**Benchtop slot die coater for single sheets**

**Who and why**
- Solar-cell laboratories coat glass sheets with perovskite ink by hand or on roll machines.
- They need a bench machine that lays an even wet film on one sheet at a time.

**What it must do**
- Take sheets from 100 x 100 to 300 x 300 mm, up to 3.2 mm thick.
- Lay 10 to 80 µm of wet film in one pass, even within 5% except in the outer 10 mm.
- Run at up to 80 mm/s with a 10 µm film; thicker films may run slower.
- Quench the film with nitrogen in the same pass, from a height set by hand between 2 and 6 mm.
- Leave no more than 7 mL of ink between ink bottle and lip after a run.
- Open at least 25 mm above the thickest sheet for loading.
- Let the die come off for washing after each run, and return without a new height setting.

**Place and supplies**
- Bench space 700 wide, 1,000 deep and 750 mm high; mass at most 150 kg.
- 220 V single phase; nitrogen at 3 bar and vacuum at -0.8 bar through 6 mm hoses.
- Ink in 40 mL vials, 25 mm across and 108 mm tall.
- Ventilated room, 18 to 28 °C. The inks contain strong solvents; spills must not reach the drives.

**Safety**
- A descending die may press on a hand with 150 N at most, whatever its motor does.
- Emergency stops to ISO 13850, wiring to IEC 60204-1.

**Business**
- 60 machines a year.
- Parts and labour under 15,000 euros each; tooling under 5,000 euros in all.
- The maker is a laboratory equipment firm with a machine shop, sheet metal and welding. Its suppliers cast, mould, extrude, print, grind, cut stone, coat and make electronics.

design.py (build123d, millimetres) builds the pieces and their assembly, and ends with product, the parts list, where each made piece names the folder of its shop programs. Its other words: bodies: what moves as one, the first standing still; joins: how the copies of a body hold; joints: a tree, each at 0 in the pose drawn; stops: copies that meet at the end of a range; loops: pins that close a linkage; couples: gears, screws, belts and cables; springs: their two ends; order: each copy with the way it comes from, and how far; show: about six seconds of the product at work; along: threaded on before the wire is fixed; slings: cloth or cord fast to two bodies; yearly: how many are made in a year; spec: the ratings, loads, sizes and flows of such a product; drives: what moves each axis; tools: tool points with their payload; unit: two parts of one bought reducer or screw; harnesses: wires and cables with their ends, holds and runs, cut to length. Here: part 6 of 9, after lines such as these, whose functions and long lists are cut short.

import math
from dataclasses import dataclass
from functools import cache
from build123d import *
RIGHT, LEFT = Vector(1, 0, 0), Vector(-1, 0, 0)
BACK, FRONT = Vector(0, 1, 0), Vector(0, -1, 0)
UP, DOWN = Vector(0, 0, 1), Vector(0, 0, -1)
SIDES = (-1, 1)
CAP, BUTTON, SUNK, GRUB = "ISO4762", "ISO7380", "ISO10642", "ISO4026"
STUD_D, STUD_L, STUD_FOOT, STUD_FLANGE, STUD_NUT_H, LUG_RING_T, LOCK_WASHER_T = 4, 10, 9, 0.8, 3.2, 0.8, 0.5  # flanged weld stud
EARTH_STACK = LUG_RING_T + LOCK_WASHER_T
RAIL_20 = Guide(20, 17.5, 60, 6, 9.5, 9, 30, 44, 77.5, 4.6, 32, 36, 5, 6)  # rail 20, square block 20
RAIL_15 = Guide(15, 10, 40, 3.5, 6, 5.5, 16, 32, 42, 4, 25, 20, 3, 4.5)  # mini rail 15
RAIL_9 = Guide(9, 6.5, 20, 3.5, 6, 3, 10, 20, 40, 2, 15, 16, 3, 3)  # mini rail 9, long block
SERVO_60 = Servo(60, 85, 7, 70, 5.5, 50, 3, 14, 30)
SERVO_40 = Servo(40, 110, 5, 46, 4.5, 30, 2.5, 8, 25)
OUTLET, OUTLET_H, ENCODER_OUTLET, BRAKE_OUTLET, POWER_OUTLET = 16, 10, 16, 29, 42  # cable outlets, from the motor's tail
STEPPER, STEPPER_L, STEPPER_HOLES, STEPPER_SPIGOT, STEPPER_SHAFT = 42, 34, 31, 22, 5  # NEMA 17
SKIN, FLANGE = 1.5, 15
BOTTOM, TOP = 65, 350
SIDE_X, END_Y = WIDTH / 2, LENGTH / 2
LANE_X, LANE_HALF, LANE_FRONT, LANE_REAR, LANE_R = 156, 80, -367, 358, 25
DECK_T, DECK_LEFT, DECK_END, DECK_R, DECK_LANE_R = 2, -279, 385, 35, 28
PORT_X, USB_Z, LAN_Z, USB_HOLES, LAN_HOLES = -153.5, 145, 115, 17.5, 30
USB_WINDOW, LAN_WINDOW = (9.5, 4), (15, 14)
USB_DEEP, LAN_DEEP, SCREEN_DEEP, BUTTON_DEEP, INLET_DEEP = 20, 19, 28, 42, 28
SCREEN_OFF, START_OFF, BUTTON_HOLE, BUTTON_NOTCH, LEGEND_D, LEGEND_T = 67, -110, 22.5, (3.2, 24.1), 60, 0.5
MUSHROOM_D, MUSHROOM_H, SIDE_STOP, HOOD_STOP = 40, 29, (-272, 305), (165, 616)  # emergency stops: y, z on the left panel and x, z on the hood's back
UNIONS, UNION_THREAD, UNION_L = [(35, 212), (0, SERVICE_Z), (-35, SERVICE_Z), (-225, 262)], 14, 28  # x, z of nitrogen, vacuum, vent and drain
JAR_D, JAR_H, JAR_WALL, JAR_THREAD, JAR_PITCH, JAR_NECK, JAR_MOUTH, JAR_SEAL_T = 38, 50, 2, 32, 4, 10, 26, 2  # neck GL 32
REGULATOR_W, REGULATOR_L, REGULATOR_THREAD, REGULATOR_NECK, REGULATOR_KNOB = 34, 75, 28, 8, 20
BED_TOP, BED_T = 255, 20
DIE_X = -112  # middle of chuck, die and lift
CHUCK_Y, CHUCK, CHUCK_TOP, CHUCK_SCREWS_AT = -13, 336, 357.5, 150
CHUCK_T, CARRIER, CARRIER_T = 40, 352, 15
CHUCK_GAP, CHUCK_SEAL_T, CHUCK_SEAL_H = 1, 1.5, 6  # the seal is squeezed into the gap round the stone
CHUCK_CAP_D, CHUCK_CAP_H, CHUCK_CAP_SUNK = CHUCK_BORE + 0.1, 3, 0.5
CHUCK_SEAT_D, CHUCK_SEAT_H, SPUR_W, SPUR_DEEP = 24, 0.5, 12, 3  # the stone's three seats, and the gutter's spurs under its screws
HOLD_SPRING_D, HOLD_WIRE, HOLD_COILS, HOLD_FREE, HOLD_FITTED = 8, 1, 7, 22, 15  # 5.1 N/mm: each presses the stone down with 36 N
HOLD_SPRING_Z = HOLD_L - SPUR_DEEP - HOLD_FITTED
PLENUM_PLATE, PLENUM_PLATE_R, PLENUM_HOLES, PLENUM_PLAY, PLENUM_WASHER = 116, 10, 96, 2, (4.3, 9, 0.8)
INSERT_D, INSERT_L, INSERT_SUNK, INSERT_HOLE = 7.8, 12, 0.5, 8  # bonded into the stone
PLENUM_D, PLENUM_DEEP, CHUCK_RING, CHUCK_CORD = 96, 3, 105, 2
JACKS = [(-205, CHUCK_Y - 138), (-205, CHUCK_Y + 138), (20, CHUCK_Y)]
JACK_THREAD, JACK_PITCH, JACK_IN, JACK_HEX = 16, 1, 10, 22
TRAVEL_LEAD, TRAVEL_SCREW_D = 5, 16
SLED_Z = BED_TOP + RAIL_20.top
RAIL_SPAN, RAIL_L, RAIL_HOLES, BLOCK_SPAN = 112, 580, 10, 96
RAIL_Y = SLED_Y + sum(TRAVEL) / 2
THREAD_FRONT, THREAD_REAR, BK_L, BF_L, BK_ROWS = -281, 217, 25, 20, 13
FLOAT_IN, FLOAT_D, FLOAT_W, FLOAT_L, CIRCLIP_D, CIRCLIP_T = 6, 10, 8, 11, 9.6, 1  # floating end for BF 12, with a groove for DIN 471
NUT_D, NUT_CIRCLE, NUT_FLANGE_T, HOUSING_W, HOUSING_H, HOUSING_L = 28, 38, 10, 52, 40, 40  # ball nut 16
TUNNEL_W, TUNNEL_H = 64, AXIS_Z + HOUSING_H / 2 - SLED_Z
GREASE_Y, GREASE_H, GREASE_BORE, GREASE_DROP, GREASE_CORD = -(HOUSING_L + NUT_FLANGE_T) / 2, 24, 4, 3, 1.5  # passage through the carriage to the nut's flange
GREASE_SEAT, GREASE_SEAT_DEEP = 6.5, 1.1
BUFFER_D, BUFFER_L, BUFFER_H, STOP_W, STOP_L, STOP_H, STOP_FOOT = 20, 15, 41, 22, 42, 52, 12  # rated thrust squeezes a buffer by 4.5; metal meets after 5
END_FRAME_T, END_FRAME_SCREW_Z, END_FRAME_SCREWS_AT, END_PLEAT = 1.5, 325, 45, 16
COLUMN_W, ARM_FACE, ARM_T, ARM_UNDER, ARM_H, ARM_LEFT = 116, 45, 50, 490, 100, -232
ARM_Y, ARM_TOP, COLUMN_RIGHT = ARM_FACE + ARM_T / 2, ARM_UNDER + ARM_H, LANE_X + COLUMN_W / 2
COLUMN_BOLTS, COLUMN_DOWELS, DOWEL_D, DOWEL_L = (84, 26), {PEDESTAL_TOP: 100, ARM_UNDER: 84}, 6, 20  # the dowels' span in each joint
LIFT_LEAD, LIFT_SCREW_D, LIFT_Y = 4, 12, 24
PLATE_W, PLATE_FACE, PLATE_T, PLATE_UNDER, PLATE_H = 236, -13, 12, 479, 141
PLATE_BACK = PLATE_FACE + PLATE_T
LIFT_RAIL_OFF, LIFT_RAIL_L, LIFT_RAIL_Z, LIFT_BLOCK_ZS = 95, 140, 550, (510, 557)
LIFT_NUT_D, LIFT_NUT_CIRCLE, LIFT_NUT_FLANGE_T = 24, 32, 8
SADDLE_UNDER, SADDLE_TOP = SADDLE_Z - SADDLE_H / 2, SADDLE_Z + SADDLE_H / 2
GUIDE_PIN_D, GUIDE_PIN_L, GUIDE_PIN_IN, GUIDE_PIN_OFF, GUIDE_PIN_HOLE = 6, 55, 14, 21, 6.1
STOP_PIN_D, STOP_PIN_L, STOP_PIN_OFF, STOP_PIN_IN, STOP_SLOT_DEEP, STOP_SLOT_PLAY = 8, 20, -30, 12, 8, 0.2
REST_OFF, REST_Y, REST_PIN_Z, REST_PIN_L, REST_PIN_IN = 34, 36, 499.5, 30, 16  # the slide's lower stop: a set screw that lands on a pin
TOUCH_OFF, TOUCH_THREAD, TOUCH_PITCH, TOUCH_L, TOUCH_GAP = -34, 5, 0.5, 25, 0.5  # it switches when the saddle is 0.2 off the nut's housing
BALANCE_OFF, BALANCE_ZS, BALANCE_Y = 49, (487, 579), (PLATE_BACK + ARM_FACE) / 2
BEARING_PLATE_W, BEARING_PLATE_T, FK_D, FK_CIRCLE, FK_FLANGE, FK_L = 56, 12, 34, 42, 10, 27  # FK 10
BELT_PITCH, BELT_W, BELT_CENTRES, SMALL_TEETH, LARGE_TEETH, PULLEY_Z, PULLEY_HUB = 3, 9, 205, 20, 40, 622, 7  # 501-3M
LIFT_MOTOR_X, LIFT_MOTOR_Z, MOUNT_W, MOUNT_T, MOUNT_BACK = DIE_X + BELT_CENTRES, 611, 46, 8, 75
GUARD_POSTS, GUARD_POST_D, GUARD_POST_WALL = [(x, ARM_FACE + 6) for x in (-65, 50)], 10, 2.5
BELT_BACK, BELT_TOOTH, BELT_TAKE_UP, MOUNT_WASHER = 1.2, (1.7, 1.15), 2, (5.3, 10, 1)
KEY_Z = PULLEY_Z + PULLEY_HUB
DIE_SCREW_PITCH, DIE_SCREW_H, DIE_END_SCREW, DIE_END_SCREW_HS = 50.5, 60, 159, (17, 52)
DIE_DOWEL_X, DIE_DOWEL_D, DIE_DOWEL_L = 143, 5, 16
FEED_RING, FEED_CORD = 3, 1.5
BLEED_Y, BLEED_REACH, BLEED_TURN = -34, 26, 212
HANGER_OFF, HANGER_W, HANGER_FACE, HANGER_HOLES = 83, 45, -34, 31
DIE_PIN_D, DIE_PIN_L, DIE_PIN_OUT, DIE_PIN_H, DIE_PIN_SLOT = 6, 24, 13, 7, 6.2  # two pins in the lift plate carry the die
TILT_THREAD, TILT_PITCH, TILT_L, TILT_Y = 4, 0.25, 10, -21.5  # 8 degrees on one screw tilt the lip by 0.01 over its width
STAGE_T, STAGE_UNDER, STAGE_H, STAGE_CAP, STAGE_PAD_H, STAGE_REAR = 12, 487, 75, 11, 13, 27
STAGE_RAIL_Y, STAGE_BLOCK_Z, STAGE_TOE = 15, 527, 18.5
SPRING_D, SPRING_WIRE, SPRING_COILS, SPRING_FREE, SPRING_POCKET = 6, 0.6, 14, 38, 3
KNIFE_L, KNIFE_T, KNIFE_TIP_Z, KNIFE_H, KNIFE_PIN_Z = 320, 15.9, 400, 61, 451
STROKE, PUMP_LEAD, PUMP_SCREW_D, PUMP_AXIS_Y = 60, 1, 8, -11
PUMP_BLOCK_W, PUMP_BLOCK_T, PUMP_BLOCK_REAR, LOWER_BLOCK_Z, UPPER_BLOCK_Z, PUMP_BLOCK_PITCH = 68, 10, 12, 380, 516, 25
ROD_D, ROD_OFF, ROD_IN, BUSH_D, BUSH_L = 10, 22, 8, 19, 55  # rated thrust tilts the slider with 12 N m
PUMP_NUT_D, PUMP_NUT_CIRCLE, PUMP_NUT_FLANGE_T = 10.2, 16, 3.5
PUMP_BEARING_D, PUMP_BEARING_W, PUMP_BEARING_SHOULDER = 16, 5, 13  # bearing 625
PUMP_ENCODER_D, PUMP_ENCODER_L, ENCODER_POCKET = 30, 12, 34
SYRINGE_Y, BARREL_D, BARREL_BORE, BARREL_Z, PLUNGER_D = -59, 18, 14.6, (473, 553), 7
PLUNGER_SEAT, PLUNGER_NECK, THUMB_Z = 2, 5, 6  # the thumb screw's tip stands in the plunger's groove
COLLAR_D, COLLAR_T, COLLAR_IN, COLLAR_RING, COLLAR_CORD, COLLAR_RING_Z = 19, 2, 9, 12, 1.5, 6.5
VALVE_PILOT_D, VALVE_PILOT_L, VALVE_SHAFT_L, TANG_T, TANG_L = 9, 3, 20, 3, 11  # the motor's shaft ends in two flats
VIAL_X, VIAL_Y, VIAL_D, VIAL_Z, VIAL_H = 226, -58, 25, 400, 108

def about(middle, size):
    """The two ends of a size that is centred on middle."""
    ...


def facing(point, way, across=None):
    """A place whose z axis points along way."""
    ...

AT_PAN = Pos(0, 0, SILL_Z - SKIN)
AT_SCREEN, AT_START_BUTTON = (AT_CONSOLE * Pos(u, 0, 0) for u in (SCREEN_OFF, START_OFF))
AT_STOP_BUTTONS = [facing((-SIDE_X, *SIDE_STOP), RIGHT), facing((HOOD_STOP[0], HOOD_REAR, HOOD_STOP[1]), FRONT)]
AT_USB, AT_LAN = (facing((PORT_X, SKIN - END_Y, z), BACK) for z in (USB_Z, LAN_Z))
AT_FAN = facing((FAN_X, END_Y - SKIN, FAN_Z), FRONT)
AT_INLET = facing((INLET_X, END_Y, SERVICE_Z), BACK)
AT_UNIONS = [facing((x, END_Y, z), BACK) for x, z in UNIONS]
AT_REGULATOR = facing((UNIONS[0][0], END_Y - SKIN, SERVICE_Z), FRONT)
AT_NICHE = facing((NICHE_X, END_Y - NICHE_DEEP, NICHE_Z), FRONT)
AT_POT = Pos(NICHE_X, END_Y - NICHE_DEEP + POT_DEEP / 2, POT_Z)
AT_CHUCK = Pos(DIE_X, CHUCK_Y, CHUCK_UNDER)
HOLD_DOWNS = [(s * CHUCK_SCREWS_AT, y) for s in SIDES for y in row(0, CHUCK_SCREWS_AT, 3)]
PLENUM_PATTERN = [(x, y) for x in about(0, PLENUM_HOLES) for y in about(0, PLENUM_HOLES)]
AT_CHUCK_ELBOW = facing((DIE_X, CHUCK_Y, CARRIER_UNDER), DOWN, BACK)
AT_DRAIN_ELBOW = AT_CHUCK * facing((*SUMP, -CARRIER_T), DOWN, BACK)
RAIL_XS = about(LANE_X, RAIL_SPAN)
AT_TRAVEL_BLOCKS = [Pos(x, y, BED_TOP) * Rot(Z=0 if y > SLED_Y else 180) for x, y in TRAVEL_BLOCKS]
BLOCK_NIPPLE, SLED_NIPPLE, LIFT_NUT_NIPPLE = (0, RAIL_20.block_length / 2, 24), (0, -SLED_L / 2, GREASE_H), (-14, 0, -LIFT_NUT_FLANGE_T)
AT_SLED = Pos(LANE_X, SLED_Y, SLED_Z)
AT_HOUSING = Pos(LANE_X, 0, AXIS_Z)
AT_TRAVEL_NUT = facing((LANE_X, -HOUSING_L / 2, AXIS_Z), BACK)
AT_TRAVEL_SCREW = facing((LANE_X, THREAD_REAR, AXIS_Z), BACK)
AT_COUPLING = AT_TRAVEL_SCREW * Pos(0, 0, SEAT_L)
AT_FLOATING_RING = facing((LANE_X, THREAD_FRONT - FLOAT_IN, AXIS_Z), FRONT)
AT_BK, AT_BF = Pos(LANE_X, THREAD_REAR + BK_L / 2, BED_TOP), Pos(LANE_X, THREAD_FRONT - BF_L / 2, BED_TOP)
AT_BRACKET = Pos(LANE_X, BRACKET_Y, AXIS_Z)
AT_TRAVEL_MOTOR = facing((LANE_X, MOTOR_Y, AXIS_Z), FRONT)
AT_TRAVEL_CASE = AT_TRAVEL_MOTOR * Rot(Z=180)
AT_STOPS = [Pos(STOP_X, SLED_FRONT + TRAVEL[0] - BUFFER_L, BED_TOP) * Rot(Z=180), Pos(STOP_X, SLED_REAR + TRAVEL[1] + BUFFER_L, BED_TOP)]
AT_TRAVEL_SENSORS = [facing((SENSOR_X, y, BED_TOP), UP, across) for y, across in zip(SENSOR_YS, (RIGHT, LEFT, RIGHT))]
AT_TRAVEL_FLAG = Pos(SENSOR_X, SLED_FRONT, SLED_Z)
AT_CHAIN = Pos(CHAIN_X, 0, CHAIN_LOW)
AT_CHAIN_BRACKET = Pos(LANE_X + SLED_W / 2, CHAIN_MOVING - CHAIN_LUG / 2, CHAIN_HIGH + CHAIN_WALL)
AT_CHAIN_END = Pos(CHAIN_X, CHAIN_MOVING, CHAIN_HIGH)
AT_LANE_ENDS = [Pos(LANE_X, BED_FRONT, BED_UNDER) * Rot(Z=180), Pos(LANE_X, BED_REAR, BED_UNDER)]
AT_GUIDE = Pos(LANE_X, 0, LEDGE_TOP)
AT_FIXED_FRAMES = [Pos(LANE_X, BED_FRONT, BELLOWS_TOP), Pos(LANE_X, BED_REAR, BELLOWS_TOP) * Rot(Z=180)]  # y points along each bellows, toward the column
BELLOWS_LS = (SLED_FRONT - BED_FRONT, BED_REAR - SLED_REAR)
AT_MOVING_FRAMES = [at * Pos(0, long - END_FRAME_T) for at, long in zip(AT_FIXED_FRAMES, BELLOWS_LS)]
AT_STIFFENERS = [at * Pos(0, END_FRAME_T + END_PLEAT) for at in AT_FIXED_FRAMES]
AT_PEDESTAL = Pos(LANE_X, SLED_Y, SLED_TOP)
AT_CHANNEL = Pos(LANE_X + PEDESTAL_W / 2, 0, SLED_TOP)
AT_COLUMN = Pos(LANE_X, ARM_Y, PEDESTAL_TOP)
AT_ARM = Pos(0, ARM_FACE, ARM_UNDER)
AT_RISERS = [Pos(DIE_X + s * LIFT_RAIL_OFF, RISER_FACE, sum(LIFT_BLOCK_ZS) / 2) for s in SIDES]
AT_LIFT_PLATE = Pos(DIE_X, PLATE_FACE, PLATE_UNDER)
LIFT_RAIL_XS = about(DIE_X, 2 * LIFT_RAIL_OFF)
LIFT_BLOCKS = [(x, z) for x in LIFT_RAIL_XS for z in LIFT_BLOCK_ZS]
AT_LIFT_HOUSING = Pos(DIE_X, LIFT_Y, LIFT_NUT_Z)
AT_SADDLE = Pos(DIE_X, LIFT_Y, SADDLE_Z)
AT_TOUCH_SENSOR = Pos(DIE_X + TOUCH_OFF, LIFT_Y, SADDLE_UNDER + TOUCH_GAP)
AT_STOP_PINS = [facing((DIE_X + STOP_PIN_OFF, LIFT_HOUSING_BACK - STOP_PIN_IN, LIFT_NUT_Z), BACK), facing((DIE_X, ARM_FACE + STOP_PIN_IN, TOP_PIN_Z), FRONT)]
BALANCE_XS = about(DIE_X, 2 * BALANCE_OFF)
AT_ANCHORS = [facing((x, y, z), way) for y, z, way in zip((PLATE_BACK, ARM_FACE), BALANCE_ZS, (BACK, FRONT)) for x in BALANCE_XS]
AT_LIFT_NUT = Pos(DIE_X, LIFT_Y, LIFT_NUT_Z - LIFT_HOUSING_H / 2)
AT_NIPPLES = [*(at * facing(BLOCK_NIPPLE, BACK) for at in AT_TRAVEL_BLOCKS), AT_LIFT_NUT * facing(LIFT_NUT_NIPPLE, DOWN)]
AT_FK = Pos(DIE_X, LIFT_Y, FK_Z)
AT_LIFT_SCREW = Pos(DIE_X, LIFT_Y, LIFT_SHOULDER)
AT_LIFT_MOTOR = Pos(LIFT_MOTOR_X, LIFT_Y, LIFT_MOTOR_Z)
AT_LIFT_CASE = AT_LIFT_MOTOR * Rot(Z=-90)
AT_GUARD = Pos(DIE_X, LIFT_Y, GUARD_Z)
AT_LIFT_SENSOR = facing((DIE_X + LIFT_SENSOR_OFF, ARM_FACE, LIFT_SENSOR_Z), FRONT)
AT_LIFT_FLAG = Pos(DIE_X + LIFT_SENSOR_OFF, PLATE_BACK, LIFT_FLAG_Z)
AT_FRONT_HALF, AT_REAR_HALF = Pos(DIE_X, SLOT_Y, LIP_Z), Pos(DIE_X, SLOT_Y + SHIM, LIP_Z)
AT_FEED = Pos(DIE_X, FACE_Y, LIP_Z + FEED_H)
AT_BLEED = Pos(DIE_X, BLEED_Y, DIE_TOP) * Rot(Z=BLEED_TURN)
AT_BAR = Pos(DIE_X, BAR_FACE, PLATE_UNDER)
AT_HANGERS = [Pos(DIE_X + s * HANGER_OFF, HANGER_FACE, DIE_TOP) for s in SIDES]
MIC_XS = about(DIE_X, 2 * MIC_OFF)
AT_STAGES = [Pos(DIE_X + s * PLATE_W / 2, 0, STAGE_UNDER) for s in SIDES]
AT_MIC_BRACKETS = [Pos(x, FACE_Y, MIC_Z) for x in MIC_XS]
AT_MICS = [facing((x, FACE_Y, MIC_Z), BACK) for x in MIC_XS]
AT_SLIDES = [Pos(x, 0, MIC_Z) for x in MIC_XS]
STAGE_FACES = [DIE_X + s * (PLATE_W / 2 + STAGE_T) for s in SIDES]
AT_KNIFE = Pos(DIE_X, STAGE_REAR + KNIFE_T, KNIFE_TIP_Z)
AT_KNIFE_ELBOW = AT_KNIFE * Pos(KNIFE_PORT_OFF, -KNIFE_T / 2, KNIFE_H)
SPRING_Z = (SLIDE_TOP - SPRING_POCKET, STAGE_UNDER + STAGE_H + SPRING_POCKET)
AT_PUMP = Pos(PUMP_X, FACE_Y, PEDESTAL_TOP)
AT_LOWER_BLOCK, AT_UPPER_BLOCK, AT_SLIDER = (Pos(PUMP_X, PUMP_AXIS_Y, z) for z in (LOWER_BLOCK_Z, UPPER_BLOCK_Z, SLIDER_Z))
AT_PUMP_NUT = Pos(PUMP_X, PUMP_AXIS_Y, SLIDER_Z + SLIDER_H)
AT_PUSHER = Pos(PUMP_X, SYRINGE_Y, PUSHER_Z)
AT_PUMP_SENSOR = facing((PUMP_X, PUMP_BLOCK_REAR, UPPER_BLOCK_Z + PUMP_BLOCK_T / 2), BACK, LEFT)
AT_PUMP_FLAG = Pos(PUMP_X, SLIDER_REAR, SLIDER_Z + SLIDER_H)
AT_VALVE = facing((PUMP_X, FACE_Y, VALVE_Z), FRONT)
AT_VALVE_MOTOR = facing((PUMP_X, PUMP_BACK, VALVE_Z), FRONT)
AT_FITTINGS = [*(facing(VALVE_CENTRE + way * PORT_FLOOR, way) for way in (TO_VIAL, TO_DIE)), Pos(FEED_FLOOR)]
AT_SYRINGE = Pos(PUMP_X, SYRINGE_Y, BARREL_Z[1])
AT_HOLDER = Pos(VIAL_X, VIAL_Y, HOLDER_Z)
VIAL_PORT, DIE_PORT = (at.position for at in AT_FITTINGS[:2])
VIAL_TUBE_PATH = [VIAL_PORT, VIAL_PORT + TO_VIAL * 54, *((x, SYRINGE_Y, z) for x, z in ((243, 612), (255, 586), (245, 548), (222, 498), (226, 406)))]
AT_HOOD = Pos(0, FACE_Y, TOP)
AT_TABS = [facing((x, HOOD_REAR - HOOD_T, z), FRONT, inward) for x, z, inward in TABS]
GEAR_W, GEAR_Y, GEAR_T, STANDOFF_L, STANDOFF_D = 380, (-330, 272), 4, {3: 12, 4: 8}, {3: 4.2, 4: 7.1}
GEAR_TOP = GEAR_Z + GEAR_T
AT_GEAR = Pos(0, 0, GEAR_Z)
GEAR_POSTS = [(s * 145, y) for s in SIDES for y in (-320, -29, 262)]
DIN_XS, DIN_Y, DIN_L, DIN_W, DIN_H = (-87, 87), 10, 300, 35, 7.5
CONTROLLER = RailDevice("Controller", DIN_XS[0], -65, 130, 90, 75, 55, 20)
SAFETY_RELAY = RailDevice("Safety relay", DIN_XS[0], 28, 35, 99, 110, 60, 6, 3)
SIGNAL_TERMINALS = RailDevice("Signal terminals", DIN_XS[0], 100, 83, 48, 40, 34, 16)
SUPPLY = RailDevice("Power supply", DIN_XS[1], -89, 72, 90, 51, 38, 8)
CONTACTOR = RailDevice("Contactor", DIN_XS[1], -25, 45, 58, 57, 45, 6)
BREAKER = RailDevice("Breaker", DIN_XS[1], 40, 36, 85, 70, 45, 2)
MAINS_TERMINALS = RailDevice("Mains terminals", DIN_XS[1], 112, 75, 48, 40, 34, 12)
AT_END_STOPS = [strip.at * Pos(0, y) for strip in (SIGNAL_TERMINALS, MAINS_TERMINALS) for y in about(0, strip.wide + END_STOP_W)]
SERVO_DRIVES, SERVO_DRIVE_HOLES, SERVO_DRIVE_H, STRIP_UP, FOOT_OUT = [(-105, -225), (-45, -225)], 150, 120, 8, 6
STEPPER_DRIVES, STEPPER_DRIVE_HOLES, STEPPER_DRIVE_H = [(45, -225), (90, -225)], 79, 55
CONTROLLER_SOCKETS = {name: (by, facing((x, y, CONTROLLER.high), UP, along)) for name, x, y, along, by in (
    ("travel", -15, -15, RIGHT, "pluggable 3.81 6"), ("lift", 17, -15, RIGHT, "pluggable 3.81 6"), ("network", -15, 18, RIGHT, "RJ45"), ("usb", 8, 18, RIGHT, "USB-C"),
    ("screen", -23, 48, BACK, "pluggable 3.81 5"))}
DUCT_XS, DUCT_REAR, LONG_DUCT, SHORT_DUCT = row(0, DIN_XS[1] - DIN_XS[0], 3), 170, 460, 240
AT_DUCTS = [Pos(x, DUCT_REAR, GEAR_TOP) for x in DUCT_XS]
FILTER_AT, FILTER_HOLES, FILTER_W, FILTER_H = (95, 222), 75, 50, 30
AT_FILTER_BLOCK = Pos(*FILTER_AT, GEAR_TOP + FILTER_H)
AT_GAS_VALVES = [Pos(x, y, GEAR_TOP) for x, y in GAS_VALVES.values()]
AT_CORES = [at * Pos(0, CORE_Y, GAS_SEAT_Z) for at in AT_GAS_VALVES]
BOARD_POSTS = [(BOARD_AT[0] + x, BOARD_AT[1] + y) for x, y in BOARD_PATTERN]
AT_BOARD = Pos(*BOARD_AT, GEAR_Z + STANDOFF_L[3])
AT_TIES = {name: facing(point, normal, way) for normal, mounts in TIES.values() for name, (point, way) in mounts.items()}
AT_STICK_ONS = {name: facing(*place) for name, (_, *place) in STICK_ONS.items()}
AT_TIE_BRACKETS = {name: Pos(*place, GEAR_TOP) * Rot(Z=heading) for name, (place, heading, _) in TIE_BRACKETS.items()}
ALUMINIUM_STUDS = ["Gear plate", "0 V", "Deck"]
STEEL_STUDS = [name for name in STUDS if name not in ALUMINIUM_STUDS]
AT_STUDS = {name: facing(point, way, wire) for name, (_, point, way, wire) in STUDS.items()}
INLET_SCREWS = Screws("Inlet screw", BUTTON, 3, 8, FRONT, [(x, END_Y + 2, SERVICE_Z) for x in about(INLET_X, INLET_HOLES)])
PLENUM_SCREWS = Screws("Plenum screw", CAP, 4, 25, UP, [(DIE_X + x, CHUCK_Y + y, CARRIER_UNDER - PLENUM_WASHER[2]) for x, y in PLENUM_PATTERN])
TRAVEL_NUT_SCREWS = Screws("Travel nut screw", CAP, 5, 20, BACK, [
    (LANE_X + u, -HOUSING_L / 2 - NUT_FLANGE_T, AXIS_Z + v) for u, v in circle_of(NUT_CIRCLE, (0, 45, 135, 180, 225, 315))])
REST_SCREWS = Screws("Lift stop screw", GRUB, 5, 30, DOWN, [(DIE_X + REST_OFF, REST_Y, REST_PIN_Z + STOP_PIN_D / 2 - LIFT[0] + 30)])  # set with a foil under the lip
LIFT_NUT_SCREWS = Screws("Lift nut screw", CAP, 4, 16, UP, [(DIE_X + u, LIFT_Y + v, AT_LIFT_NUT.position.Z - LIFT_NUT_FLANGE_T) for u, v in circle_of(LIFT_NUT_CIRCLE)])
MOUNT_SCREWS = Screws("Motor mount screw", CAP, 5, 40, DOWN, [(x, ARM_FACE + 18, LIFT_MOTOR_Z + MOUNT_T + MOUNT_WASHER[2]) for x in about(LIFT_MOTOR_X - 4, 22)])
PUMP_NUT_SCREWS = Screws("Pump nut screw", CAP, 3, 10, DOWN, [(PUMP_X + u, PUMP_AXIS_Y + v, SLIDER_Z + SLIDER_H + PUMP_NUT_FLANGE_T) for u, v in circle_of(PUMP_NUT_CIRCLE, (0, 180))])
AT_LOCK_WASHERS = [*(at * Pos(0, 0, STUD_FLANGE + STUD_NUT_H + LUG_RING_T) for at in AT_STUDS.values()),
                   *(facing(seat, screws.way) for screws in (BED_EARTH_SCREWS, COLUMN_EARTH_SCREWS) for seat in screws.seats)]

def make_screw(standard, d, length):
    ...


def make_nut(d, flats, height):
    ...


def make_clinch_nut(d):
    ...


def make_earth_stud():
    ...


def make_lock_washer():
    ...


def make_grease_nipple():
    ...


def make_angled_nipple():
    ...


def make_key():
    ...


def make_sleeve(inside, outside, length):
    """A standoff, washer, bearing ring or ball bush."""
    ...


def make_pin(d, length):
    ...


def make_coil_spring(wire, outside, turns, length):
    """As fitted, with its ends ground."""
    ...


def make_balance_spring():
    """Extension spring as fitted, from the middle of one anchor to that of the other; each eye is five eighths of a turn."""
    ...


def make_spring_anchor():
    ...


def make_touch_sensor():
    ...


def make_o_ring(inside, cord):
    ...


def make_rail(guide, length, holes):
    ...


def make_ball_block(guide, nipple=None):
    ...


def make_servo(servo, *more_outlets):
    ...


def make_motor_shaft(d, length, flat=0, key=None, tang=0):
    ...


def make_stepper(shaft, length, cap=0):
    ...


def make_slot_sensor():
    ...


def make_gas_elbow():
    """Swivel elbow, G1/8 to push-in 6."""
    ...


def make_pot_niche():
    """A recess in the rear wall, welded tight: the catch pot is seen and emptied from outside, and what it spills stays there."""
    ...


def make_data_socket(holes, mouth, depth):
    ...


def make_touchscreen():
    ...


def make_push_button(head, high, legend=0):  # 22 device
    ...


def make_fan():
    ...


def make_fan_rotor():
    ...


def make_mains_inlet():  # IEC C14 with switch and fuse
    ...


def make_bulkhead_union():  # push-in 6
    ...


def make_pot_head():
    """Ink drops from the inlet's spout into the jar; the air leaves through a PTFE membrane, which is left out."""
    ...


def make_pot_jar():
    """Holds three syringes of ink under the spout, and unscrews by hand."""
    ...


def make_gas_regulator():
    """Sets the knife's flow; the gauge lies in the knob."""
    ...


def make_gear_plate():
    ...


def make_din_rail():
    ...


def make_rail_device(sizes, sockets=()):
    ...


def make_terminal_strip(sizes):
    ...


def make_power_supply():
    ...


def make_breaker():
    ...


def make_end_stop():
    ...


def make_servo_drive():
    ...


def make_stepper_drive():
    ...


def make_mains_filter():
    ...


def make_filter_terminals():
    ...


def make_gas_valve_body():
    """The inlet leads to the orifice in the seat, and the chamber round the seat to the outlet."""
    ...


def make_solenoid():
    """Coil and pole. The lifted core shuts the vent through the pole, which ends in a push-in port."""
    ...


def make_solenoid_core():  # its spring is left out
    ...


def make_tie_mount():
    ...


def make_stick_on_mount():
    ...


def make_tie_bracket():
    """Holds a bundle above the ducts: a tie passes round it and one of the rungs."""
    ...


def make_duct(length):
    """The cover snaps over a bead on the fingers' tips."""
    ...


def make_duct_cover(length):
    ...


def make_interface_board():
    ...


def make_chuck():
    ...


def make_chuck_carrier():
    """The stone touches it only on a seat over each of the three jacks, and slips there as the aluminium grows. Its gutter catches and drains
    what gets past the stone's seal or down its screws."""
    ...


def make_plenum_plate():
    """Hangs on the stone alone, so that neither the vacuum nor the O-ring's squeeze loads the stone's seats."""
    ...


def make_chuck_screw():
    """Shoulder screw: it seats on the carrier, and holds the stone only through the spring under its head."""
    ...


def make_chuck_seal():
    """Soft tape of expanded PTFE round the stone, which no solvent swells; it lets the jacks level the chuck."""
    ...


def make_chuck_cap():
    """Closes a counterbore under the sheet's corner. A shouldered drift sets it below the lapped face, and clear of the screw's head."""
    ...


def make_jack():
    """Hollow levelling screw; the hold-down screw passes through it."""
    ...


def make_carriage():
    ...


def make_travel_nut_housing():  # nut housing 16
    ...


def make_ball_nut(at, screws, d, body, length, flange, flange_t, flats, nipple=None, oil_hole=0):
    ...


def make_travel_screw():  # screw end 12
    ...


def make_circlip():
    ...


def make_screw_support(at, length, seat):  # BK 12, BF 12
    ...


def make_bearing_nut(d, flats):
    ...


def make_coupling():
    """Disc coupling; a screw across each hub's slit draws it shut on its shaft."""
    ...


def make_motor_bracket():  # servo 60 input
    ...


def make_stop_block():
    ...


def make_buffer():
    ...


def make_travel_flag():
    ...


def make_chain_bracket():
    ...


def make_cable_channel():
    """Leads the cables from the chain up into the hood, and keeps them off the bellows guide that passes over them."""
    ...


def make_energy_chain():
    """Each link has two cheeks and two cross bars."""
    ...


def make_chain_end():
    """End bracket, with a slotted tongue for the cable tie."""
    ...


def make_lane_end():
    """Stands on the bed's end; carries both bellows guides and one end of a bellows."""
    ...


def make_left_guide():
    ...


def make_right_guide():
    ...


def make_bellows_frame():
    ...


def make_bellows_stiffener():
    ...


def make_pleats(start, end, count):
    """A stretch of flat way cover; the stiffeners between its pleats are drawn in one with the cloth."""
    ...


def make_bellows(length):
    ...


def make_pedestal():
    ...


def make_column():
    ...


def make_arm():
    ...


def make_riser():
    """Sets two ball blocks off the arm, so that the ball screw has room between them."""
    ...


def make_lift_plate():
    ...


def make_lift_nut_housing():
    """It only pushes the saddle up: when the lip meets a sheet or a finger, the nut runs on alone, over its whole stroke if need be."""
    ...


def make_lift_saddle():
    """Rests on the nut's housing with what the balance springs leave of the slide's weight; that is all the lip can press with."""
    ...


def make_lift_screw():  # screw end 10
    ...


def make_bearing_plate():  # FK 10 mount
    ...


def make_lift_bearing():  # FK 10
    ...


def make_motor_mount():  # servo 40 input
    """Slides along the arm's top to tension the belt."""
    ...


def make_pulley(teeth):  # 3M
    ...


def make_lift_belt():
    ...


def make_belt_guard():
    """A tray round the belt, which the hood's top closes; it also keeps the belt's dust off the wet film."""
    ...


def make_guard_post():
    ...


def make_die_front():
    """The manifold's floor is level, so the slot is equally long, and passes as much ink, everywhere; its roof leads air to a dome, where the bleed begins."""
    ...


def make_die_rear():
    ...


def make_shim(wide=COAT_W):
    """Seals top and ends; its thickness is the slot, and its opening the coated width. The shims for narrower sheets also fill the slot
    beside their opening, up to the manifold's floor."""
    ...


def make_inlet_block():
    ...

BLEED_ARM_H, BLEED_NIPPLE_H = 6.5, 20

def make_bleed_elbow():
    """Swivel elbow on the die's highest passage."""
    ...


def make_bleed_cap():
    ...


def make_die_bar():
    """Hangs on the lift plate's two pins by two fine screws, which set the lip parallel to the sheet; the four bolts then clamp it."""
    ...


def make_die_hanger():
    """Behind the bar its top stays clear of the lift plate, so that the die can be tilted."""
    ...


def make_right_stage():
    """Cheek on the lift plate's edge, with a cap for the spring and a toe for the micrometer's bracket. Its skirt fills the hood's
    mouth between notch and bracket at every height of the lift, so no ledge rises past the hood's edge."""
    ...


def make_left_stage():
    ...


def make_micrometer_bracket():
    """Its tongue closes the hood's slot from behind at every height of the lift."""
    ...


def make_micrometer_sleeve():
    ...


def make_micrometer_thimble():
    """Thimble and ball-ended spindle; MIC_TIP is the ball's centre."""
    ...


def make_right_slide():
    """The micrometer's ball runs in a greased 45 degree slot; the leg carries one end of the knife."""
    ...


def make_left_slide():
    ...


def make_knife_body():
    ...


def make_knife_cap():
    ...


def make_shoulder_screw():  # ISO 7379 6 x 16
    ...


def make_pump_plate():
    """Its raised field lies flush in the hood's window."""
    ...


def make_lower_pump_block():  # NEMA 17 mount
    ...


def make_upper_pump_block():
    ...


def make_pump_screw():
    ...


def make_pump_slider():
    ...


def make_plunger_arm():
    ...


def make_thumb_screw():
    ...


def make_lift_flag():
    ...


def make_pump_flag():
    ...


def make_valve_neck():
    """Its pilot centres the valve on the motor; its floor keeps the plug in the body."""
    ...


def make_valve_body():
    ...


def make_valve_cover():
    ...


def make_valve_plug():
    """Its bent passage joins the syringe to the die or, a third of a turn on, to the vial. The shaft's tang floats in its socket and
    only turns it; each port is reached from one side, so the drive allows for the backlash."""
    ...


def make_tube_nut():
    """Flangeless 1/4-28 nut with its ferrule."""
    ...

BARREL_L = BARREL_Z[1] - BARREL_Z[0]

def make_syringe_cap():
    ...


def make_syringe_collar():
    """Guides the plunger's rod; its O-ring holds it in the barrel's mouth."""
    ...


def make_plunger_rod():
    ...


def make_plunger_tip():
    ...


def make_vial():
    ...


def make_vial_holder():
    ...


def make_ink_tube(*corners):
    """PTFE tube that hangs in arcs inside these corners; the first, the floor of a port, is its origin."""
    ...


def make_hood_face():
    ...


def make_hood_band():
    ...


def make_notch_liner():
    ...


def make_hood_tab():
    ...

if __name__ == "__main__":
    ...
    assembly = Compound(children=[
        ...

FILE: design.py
        AT_USB * make_data_socket(USB_HOLES, USB_WINDOW, USB_DEEP),  # USB socket-1
        AT_LAN * make_data_socket(LAN_HOLES, LAN_WINDOW, LAN_DEEP),  # Network socket-1
        AT_SCREEN * make_touchscreen(),  # Touchscreen-1
        *[at * Pos(0, 0, -LEGEND_T) * make_sleeve(BUTTON_HOLE, LEGEND_D, LEGEND_T) for at in AT_STOP_BUTTONS],  # Legend plate
        *[at * make_push_button(MUSHROOM_D, MUSHROOM_H, LEGEND_T) for at in AT_STOP_BUTTONS],  # Emergency stop
        AT_START_BUTTON * make_push_button(23, 10),  # Start button-1
        *[at * Pos(0, 0, SKIN) * make_nut(22, 27, 6) for at in (AT_START_BUTTON, *AT_STOP_BUTTONS)],  # Button nut
        AT_FAN * make_fan(),  # Fan-1
        AT_FAN * make_fan_rotor(),  # Fan rotor-1
        AT_INLET * make_mains_inlet(),  # Mains inlet-1
        *[facing((x, END_Y - SKIN, z), FRONT) * make_clinch_nut(3) for x, _, z in INLET_SCREWS.seats],  # Inlet nut
        *[at * make_bulkhead_union() for at in AT_UNIONS[:3]],  # Bulkhead union
        AT_UNIONS[3] * make_bulkhead_union(),  # Drain union-1
        *[facing((x, END_Y - SKIN, z), FRONT) * make_nut(UNION_THREAD, 21, 7) for x, z in UNIONS],  # Union nut
        AT_NICHE * make_pot_niche(),  # Pot niche-1
        AT_POT * make_pot_head(),  # Catch pot head-1
        AT_POT * Pos(0, 0, JAR_NECK) * make_sleeve(JAR_MOUTH, JAR_THREAD, JAR_SEAL_T),  # Catch pot gasket-1
        AT_POT * make_pot_jar(),  # Catch pot jar-1
        AT_REGULATOR * make_gas_regulator(),  # Gas regulator-1
        AT_REGULATOR * facing((0, 0, -SKIN), DOWN) * make_nut(REGULATOR_THREAD, 34, 5),  # Regulator nut-1

        *[AT_PAN * Pos(x, y) * make_sleeve(4, STANDOFF_D[4], STANDOFF_L[4]) for x, y in GEAR_POSTS],  # Plate standoff
        AT_GEAR * make_gear_plate(),  # Gear plate-1
        *[Pos(x, DIN_Y, GEAR_TOP) * make_din_rail() for x in DIN_XS],  # DIN rail
        CONTROLLER.at * make_rail_device(CONTROLLER, CONTROLLER_SOCKETS.values()),  # Controller-1
        SAFETY_RELAY.at * make_rail_device(SAFETY_RELAY),  # Safety relay-1
        SIGNAL_TERMINALS.at * make_terminal_strip(SIGNAL_TERMINALS),  # Signal terminals-1
        SUPPLY.at * make_power_supply(),  # Power supply-1
        CONTACTOR.at * make_rail_device(CONTACTOR),  # Contactor-1
        BREAKER.at * make_breaker(),  # Breaker-1
        MAINS_TERMINALS.at * make_terminal_strip(MAINS_TERMINALS),  # Mains terminals-1
        *[at * make_end_stop() for at in AT_END_STOPS],  # End stop
        *[Pos(x, y, GEAR_TOP) * make_servo_drive() for x, y in SERVO_DRIVES],  # Servo drive

        *[Pos(x, y, GEAR_TOP) * make_stepper_drive() for x, y in STEPPER_DRIVES],  # Stepper drive
        Pos(*FILTER_AT, GEAR_TOP) * make_mains_filter(),  # Mains filter-1
        AT_FILTER_BLOCK * make_filter_terminals(),  # Filter terminals-1
        *[at * make_gas_valve_body() for at in AT_GAS_VALVES],  # Solenoid valve
        *[at * make_solenoid() for at in AT_CORES],  # Solenoid coil
        *[at * make_solenoid_core() for at in AT_CORES],  # Solenoid core
        *[at * make_duct(LONG_DUCT) for at in AT_DUCTS[::2]],  # Long duct
        *[at * make_duct_cover(LONG_DUCT) for at in AT_DUCTS[::2]],  # Long duct cover
        AT_DUCTS[1] * make_duct(SHORT_DUCT),  # Short duct-1
        AT_DUCTS[1] * make_duct_cover(SHORT_DUCT),  # Short duct cover-1
        *[AT_GEAR * Pos(x, y) * make_sleeve(3, STANDOFF_D[3], STANDOFF_L[3]) for x, y in BOARD_POSTS],  # Board standoff
        AT_BOARD * make_interface_board(),  # Interface board-1
        *[at * make_tie_mount() for at in AT_TIES.values()],  # Tie mount
        *[at * make_stick_on_mount() for at in AT_STICK_ONS.values()],  # Adhesive mount
        *[at * make_tie_bracket() for at in AT_TIE_BRACKETS.values()],  # Tie bracket
        *[AT_STUDS[name] * make_earth_stud() for name in STEEL_STUDS],  # Earth stud
        *[AT_STUDS[name] * make_earth_stud() for name in ALUMINIUM_STUDS],  # Aluminium earth stud
        *[at * Pos(0, 0, STUD_FLANGE + z) * make_nut(STUD_D, 7, STUD_NUT_H) for at in AT_STUDS.values() for z in (0, STUD_NUT_H + EARTH_STACK)],  # Earth nut
        *[at * make_lock_washer() for at in AT_LOCK_WASHERS],  # Lock washer

        *[Pos(x, y, BED_TOP) * make_jack() for x, y in JACKS],  # Jack
        *[Pos(x, y, BED_TOP) * make_nut(JACK_THREAD, 24, 8) for x, y in JACKS],  # Jack nut
        AT_CHUCK * make_chuck_carrier(),  # Chuck carrier-1
        AT_CHUCK * make_plenum_plate(),  # Plenum plate-1
        *[facing(seat, UP) * make_sleeve(*PLENUM_WASHER) for seat in PLENUM_SCREWS.seats],  # Plenum washer
        AT_CHUCK * Pos(0, 0, -0.4 * CHUCK_CORD) * make_o_ring(CHUCK_RING, CHUCK_CORD),  # Chuck O-ring-1
        AT_CHUCK_ELBOW * make_gas_elbow(),  # Chuck elbow-1
        AT_DRAIN_ELBOW * make_gas_elbow(),  # Drain elbow-1
        AT_CHUCK * make_chuck(),  # Chuck-1
        Pos(DIE_X, CHUCK_Y, TOP + DECK_T - CHUCK_SEAL_H) * make_chuck_seal(),  # Chuck seal-1
        *[AT_CHUCK * Pos(x, y, INSERT_SUNK) * make_sleeve(PLENUM_SCREWS.d, INSERT_D, INSERT_L) for x, y in PLENUM_PATTERN],  # Chuck insert
        *[AT_CHUCK * Pos(x, y, HOLD_SPRING_Z) * make_coil_spring(HOLD_WIRE, HOLD_SPRING_D, HOLD_COILS, HOLD_FITTED) for x, y in HOLD_DOWNS],  # Chuck spring
        *[AT_CHUCK * Pos(x, y, -SPUR_DEEP) * make_chuck_screw() for x, y in HOLD_DOWNS],  # Chuck screw
        *[AT_CHUCK * Pos(x, y, CHUCK_T - CHUCK_CAP_SUNK - CHUCK_CAP_H) * make_chuck_cap() for x, y in HOLD_DOWNS if y],  # Chuck cap

        *[Pos(x, RAIL_Y, BED_TOP) * make_rail(RAIL_20, RAIL_L, RAIL_HOLES) for x in RAIL_XS],  # Travel rail
        *[at * make_ball_block(RAIL_20, BLOCK_NIPPLE) for at in AT_TRAVEL_BLOCKS],  # Travel block
        *[at * make_grease_nipple() for at in AT_NIPPLES],  # Grease nipple
        AT_SLED * make_carriage(),  # Carriage-1
        AT_SLED * facing(SLED_NIPPLE, FRONT) * make_angled_nipple(),  # Angled grease nipple-1
        Pos(LANE_X, GREASE_Y, SLED_Z + TUNNEL_H + GREASE_SEAT_DEEP - 0.4 * GREASE_CORD) * make_o_ring(GREASE_DROP, GREASE_CORD),  # Grease O-ring-1
        AT_HOUSING * make_travel_nut_housing(),  # Travel nut housing-1
        AT_TRAVEL_NUT * make_ball_nut(AT_TRAVEL_NUT, TRAVEL_NUT_SCREWS, TRAVEL_SCREW_D, NUT_D, 50, 48, NUT_FLANGE_T, 39.8, oil_hole=GREASE_DROP),  # Travel ball nut-1
        AT_TRAVEL_SCREW * make_travel_screw(),  # Travel ball screw-1
        AT_BK * make_screw_support(AT_BK, BK_L, 18),  # Fixed support-1
        AT_TRAVEL_SCREW * make_sleeve(12, 18, BK_L + 1),  # Fixed support inner rings-1
        AT_TRAVEL_SCREW * Pos(0, 0, BK_L + 1) * make_bearing_nut(12, 19),  # Travel bearing nut-1
        AT_BF * make_screw_support(AT_BF, BF_L, 17),  # Floating support-1
        AT_FLOATING_RING * make_sleeve(FLOAT_D, 17, FLOAT_W),  # Floating support inner ring-1
        AT_FLOATING_RING * Pos(0, 0, FLOAT_W) * make_circlip(),  # Circlip-1
        AT_COUPLING * make_coupling(),  # Coupling-1
        AT_BRACKET * make_motor_bracket(),  # Motor bracket-1
        AT_TRAVEL_CASE * make_servo(SERVO_60),  # Travel motor-1
        AT_TRAVEL_MOTOR * make_motor_shaft(SERVO_60.shaft, SERVO_60.shaft_l),  # Travel motor shaft-1
        *[at * make_stop_block() for at in AT_STOPS],  # Stop block
        *[at * facing((0, 0, BUFFER_H), FRONT) * make_buffer() for at in AT_STOPS],  # Buffer
        *[at * make_slot_sensor() for at in AT_TRAVEL_SENSORS],  # Travel sensor
        AT_TRAVEL_FLAG * make_travel_flag(),  # Travel flag-1
        AT_CHAIN_BRACKET * make_chain_bracket(),  # Chain bracket-1
        AT_CHAIN * make_energy_chain(),  # Energy chain-1
        AT_CHAIN_END * make_chain_end(),  # Chain moving end-1
        *[at * make_lane_end() for at in AT_LANE_ENDS],  # Lane end
        AT_GUIDE * make_left_guide(),  # Left guide-1
        AT_GUIDE * make_right_guide(),  # Right guide-1
        *[at * make_bellows_frame() for at in (*AT_FIXED_FRAMES, *AT_MOVING_FRAMES)],  # Bellows frame
        *[at * make_pleats(END_FRAME_T, END_FRAME_T + END_PLEAT, 1) for at in AT_FIXED_FRAMES],  # Bellows end pleat
        *[at * make_bellows_stiffener() for at in AT_STIFFENERS],  # Bellows stiffener
        AT_FIXED_FRAMES[0] * make_bellows(BELLOWS_LS[0]),  # Front bellows-1
        AT_FIXED_FRAMES[1] * make_bellows(BELLOWS_LS[1]),  # Rear bellows-1

        AT_PEDESTAL * make_pedestal(),  # Pedestal-1
        AT_CHANNEL * make_cable_channel(),  # Cable channel-1
        AT_COLUMN * make_column(),  # Column-1
        *[Pos(x, ARM_Y, z - DOWEL_L / 2) * make_pin(DOWEL_D, DOWEL_L) for z, span in COLUMN_DOWELS.items() for x in about(LANE_X, span)],  # Column dowel
        AT_ARM * make_arm(),  # Arm-1
        *[at * make_riser() for at in AT_RISERS],  # Riser
        *[facing((x, PLATE_BACK, z), BACK) * make_ball_block(RAIL_15) for x, z in LIFT_BLOCKS],  # Lift block
        *[facing((x, PLATE_BACK, LIFT_RAIL_Z), BACK) * make_rail(RAIL_15, LIFT_RAIL_L, 4) for x in LIFT_RAIL_XS],  # Lift rail
        AT_LIFT_PLATE * make_lift_plate(),  # Lift plate-1
        AT_LIFT_HOUSING * make_lift_nut_housing(),  # Lift nut housing-1
        *[at * make_pin(STOP_PIN_D, STOP_PIN_L) for at in AT_STOP_PINS],  # Lift stop pin
        facing((DIE_X + REST_OFF, ARM_FACE + REST_PIN_IN, REST_PIN_Z), FRONT) * make_pin(STOP_PIN_D, REST_PIN_L),  # Lower stop pin-1
        *[Pos(x, LIFT_Y, SADDLE_UNDER - GUIDE_PIN_IN) * make_pin(GUIDE_PIN_D, GUIDE_PIN_L) for x in about(DIE_X, 2 * GUIDE_PIN_OFF)],  # Nut guide pin
        AT_SADDLE * make_lift_saddle(),  # Lift saddle-1
        Pos(DIE_X + REST_OFF, REST_Y, SADDLE_TOP) * make_nut(REST_SCREWS.d, 8, 4.7),  # Stop screw nut-1
        AT_TOUCH_SENSOR * make_touch_sensor(),  # Touch sensor-1
        Pos(DIE_X + TOUCH_OFF, LIFT_Y, SADDLE_TOP) * make_nut(TOUCH_THREAD, 7, 2.5),  # Touch sensor nut-1
        *[at * make_spring_anchor() for at in AT_ANCHORS],  # Spring anchor
        *[Pos(x, BALANCE_Y, BALANCE_ZS[0]) * make_balance_spring() for x in BALANCE_XS],  # Balance spring
        AT_LIFT_NUT * make_ball_nut(AT_LIFT_NUT, LIFT_NUT_SCREWS, LIFT_SCREW_D, LIFT_NUT_D, 35, 40, LIFT_NUT_FLANGE_T, 30, LIFT_NUT_NIPPLE),  # Lift ball nut-1
        AT_LIFT_SCREW * make_lift_screw(),  # Lift ball screw-1
        AT_FK * make_bearing_plate(),  # Bearing plate-1
        AT_FK * make_lift_bearing(),  # Lift bearing-1
        AT_LIFT_SCREW * make_sleeve(10, 15, FK_L + 0.5),  # Lift bearing inner rings-1
        AT_LIFT_SCREW * Pos(0, 0, FK_L + 0.5) * make_bearing_nut(10, 16),  # Lift bearing nut-1
        AT_LIFT_MOTOR * make_motor_mount(),  # Motor mount-1
        *[facing(seat, DOWN) * make_sleeve(*MOUNT_WASHER) for seat in MOUNT_SCREWS.seats],  # Motor mount washer
        AT_LIFT_CASE * make_servo(SERVO_40, BRAKE_OUTLET),  # Lift motor-1
        AT_LIFT_MOTOR * make_motor_shaft(SERVO_40.shaft, SERVO_40.shaft_l, 16, KEY_Z - LIFT_MOTOR_Z),  # Lift motor shaft-1
        *[Pos(x, LIFT_Y, KEY_Z) * make_key() for x in (DIE_X, LIFT_MOTOR_X)],  # Pulley key
        Pos(DIE_X, LIFT_Y, PULLEY_Z) * make_pulley(LARGE_TEETH),  # Screw pulley-1
        Pos(LIFT_MOTOR_X, LIFT_Y, PULLEY_Z) * make_pulley(SMALL_TEETH),  # Motor pulley-1
        Pos(DIE_X, LIFT_Y, PULLEY_Z + PULLEY_HUB + 1.5) * make_lift_belt(),  # Lift belt-1
        AT_GUARD * make_belt_guard(),  # Belt guard-1
        *[Pos(x, y, ARM_TOP) * make_guard_post() for x, y in GUARD_POSTS],  # Guard post
        AT_LIFT_SENSOR * make_slot_sensor(),  # Lift sensor-1
        AT_LIFT_FLAG * make_lift_flag(),  # Lift flag-1

        AT_FRONT_HALF * make_die_front(),  # Die front-1
        AT_FRONT_HALF * make_shim(),  # Shim-1
        AT_REAR_HALF * make_die_rear(),  # Die rear-1
        *[AT_REAR_HALF * facing((s * DIE_DOWEL_X, DIE_DOWEL_L / 2 + 2, DIE_SCREW_H), FRONT) * make_pin(DIE_DOWEL_D, DIE_DOWEL_L) for s in SIDES],  # Die dowel
        AT_FEED * make_inlet_block(),  # Inlet block-1
        AT_FEED * facing((0, -0.4 * FEED_CORD, 0), FRONT) * make_o_ring(FEED_RING, FEED_CORD),  # Inlet O-ring-1
        AT_BLEED * make_bleed_elbow(),  # Bleed elbow-1
        AT_BLEED * Pos(BLEED_REACH, 0, BLEED_NIPPLE_H) * make_sleeve(2, 9, 3),  # Bleed seal-1
        AT_BLEED * Pos(BLEED_REACH, 0, BLEED_NIPPLE_H + 3) * make_bleed_cap(),  # Bleed cap-1
        *[at * make_die_hanger() for at in AT_HANGERS],  # Die hanger
        AT_BAR * make_die_bar(),  # Die bar-1
        *[AT_LIFT_PLATE * facing((s * HANGER_OFF, -DIE_PIN_OUT, DIE_PIN_H), BACK) * make_pin(DIE_PIN_D, DIE_PIN_L) for s in SIDES],  # Die pin
        *[Pos(DIE_X + s * HANGER_OFF, TILT_Y, PLATE_UNDER + DIE_PIN_H + DIE_PIN_D / 2 + TILT_L) * make_screw(GRUB, TILT_THREAD, TILT_L) for s in SIDES],  # Tilt screw

        AT_STAGES[0] * make_left_stage(),  # Left stage-1
        AT_STAGES[1] * make_right_stage(),  # Right stage-1
        *[facing((x, STAGE_RAIL_Y, STAGE_UNDER + STAGE_H / 2), RIGHT * s) * make_rail(RAIL_9, STAGE_H - 3, 4) for s, x in zip(SIDES, STAGE_FACES)],  # Stage rail
        *[facing((x, STAGE_RAIL_Y, STAGE_BLOCK_Z), RIGHT * s) * make_ball_block(RAIL_9) for s, x in zip(SIDES, STAGE_FACES)],  # Stage block
        AT_SLIDES[0] * make_left_slide(),  # Left slide-1
        AT_SLIDES[1] * make_right_slide(),  # Right slide-1
        *[Pos(x, STAGE_RAIL_Y, SPRING_Z[0]) * make_coil_spring(SPRING_WIRE, SPRING_D, SPRING_COILS, SPRING_Z[1] - SPRING_Z[0]) for x in MIC_XS],  # Stage spring
        *[at * make_micrometer_bracket() for at in AT_MIC_BRACKETS],  # Micrometer bracket
        *[at * make_micrometer_sleeve() for at in AT_MICS],  # Micrometer sleeve
        *[at * make_micrometer_thimble() for at in AT_MICS],  # Micrometer thimble
        AT_KNIFE * make_knife_body(),  # Knife body-1
        AT_KNIFE * make_knife_cap(),  # Knife cap-1
        AT_KNIFE_ELBOW * make_gas_elbow(),  # Gas elbow-1
        *[facing((x, STAGE_REAR, KNIFE_PIN_Z), BACK) * make_shoulder_screw() for x in MIC_XS],  # Shoulder screw

        AT_PUMP * make_pump_plate(),  # Pump plate-1
        AT_LOWER_BLOCK * make_lower_pump_block(),  # Lower pump block-1
        AT_UPPER_BLOCK * make_upper_pump_block(),  # Upper pump block-1
        AT_LOWER_BLOCK * make_stepper(PUMP_SCREW_D, STEPPER_L, PUMP_ENCODER_L),  # Pump motor-1
        AT_LOWER_BLOCK * make_pump_screw(),  # Pump lead screw-1
        AT_UPPER_BLOCK * make_sleeve(8.56, PUMP_BEARING_D, PUMP_BEARING_W),  # Pump bearing outer ring-1
        AT_UPPER_BLOCK * make_sleeve(5, 8.5, PUMP_BEARING_W),  # Pump bearing inner ring-1
        *[AT_LOWER_BLOCK * Pos(s * ROD_OFF, 0, PUMP_BLOCK_T - ROD_IN) * make_pin(ROD_D, UPPER_BLOCK_Z - LOWER_BLOCK_Z - PUMP_BLOCK_T + 2 * ROD_IN) for s in SIDES],  # Pump rod
        AT_SLIDER * make_pump_slider(),  # Pump slider-1
        *[AT_SLIDER * Pos(s * ROD_OFF, 0) * make_sleeve(ROD_D + 0.04, BUSH_D - 0.02, BUSH_L) for s in SIDES],  # Ball bush
        AT_PUMP_NUT * Rot(X=180) * make_ball_nut(AT_PUMP_NUT * Rot(X=180), PUMP_NUT_SCREWS, PUMP_SCREW_D, PUMP_NUT_D, 25, 22, PUMP_NUT_FLANGE_T, 16),  # Pump nut-1
        AT_PUSHER * make_plunger_arm(),  # Plunger arm-1

        AT_PUSHER * facing((0, -PLUNGER_NECK / 2, THUMB_Z), FRONT) * make_thumb_screw(),  # Thumb screw-1
        AT_PUMP_SENSOR * make_slot_sensor(),  # Pump sensor-1
        AT_PUMP_FLAG * make_pump_flag(),  # Pump flag-1
        AT_VALVE * make_valve_neck(),  # Valve neck-1
        AT_VALVE * make_valve_body(),  # Valve body-1
        AT_VALVE * make_valve_cover(),  # Valve cover-1
        AT_VALVE * make_valve_plug(),  # Valve plug-1
        AT_VALVE_MOTOR * make_stepper(STEPPER_SHAFT, 56),  # Valve motor-1
        AT_VALVE_MOTOR * make_motor_shaft(STEPPER_SHAFT, VALVE_SHAFT_L, tang=TANG_L),  # Valve motor shaft-1
        AT_SYRINGE * make_syringe_cap(),  # Syringe cap-1
        AT_SYRINGE * Pos(0, 0, -BARREL_L) * make_sleeve(BARREL_BORE, BARREL_D, BARREL_L),  # Syringe barrel-1
        AT_SYRINGE * Pos(0, 0, -BARREL_L) * make_syringe_collar(),  # Syringe collar-1
        AT_SYRINGE * Pos(0, 0, COLLAR_RING_Z - BARREL_L) * make_o_ring(COLLAR_RING, COLLAR_CORD),  # Collar O-ring-1
        AT_SYRINGE * make_plunger_tip(),  # Plunger tip-1
        AT_SYRINGE * make_plunger_rod(),  # Plunger rod-1
        *[at * make_tube_nut() for at in AT_FITTINGS],  # Tube nut
        Pos(VIAL_PORT) * make_ink_tube(*VIAL_TUBE_PATH),  # Vial tube-1
        AT_HOLDER * make_vial_holder(),  # Vial holder-1
        Pos(VIAL_X, VIAL_Y, VIAL_Z) * make_vial(),  # Vial-1

        AT_HOOD * make_hood_face(),  # Hood face-1
        AT_HOOD * make_hood_band(),  # Hood band-1
        AT_HOOD * make_notch_liner(),  # Notch liner-1
        *[at * make_hood_tab() for at in AT_TABS],  # Hood tab
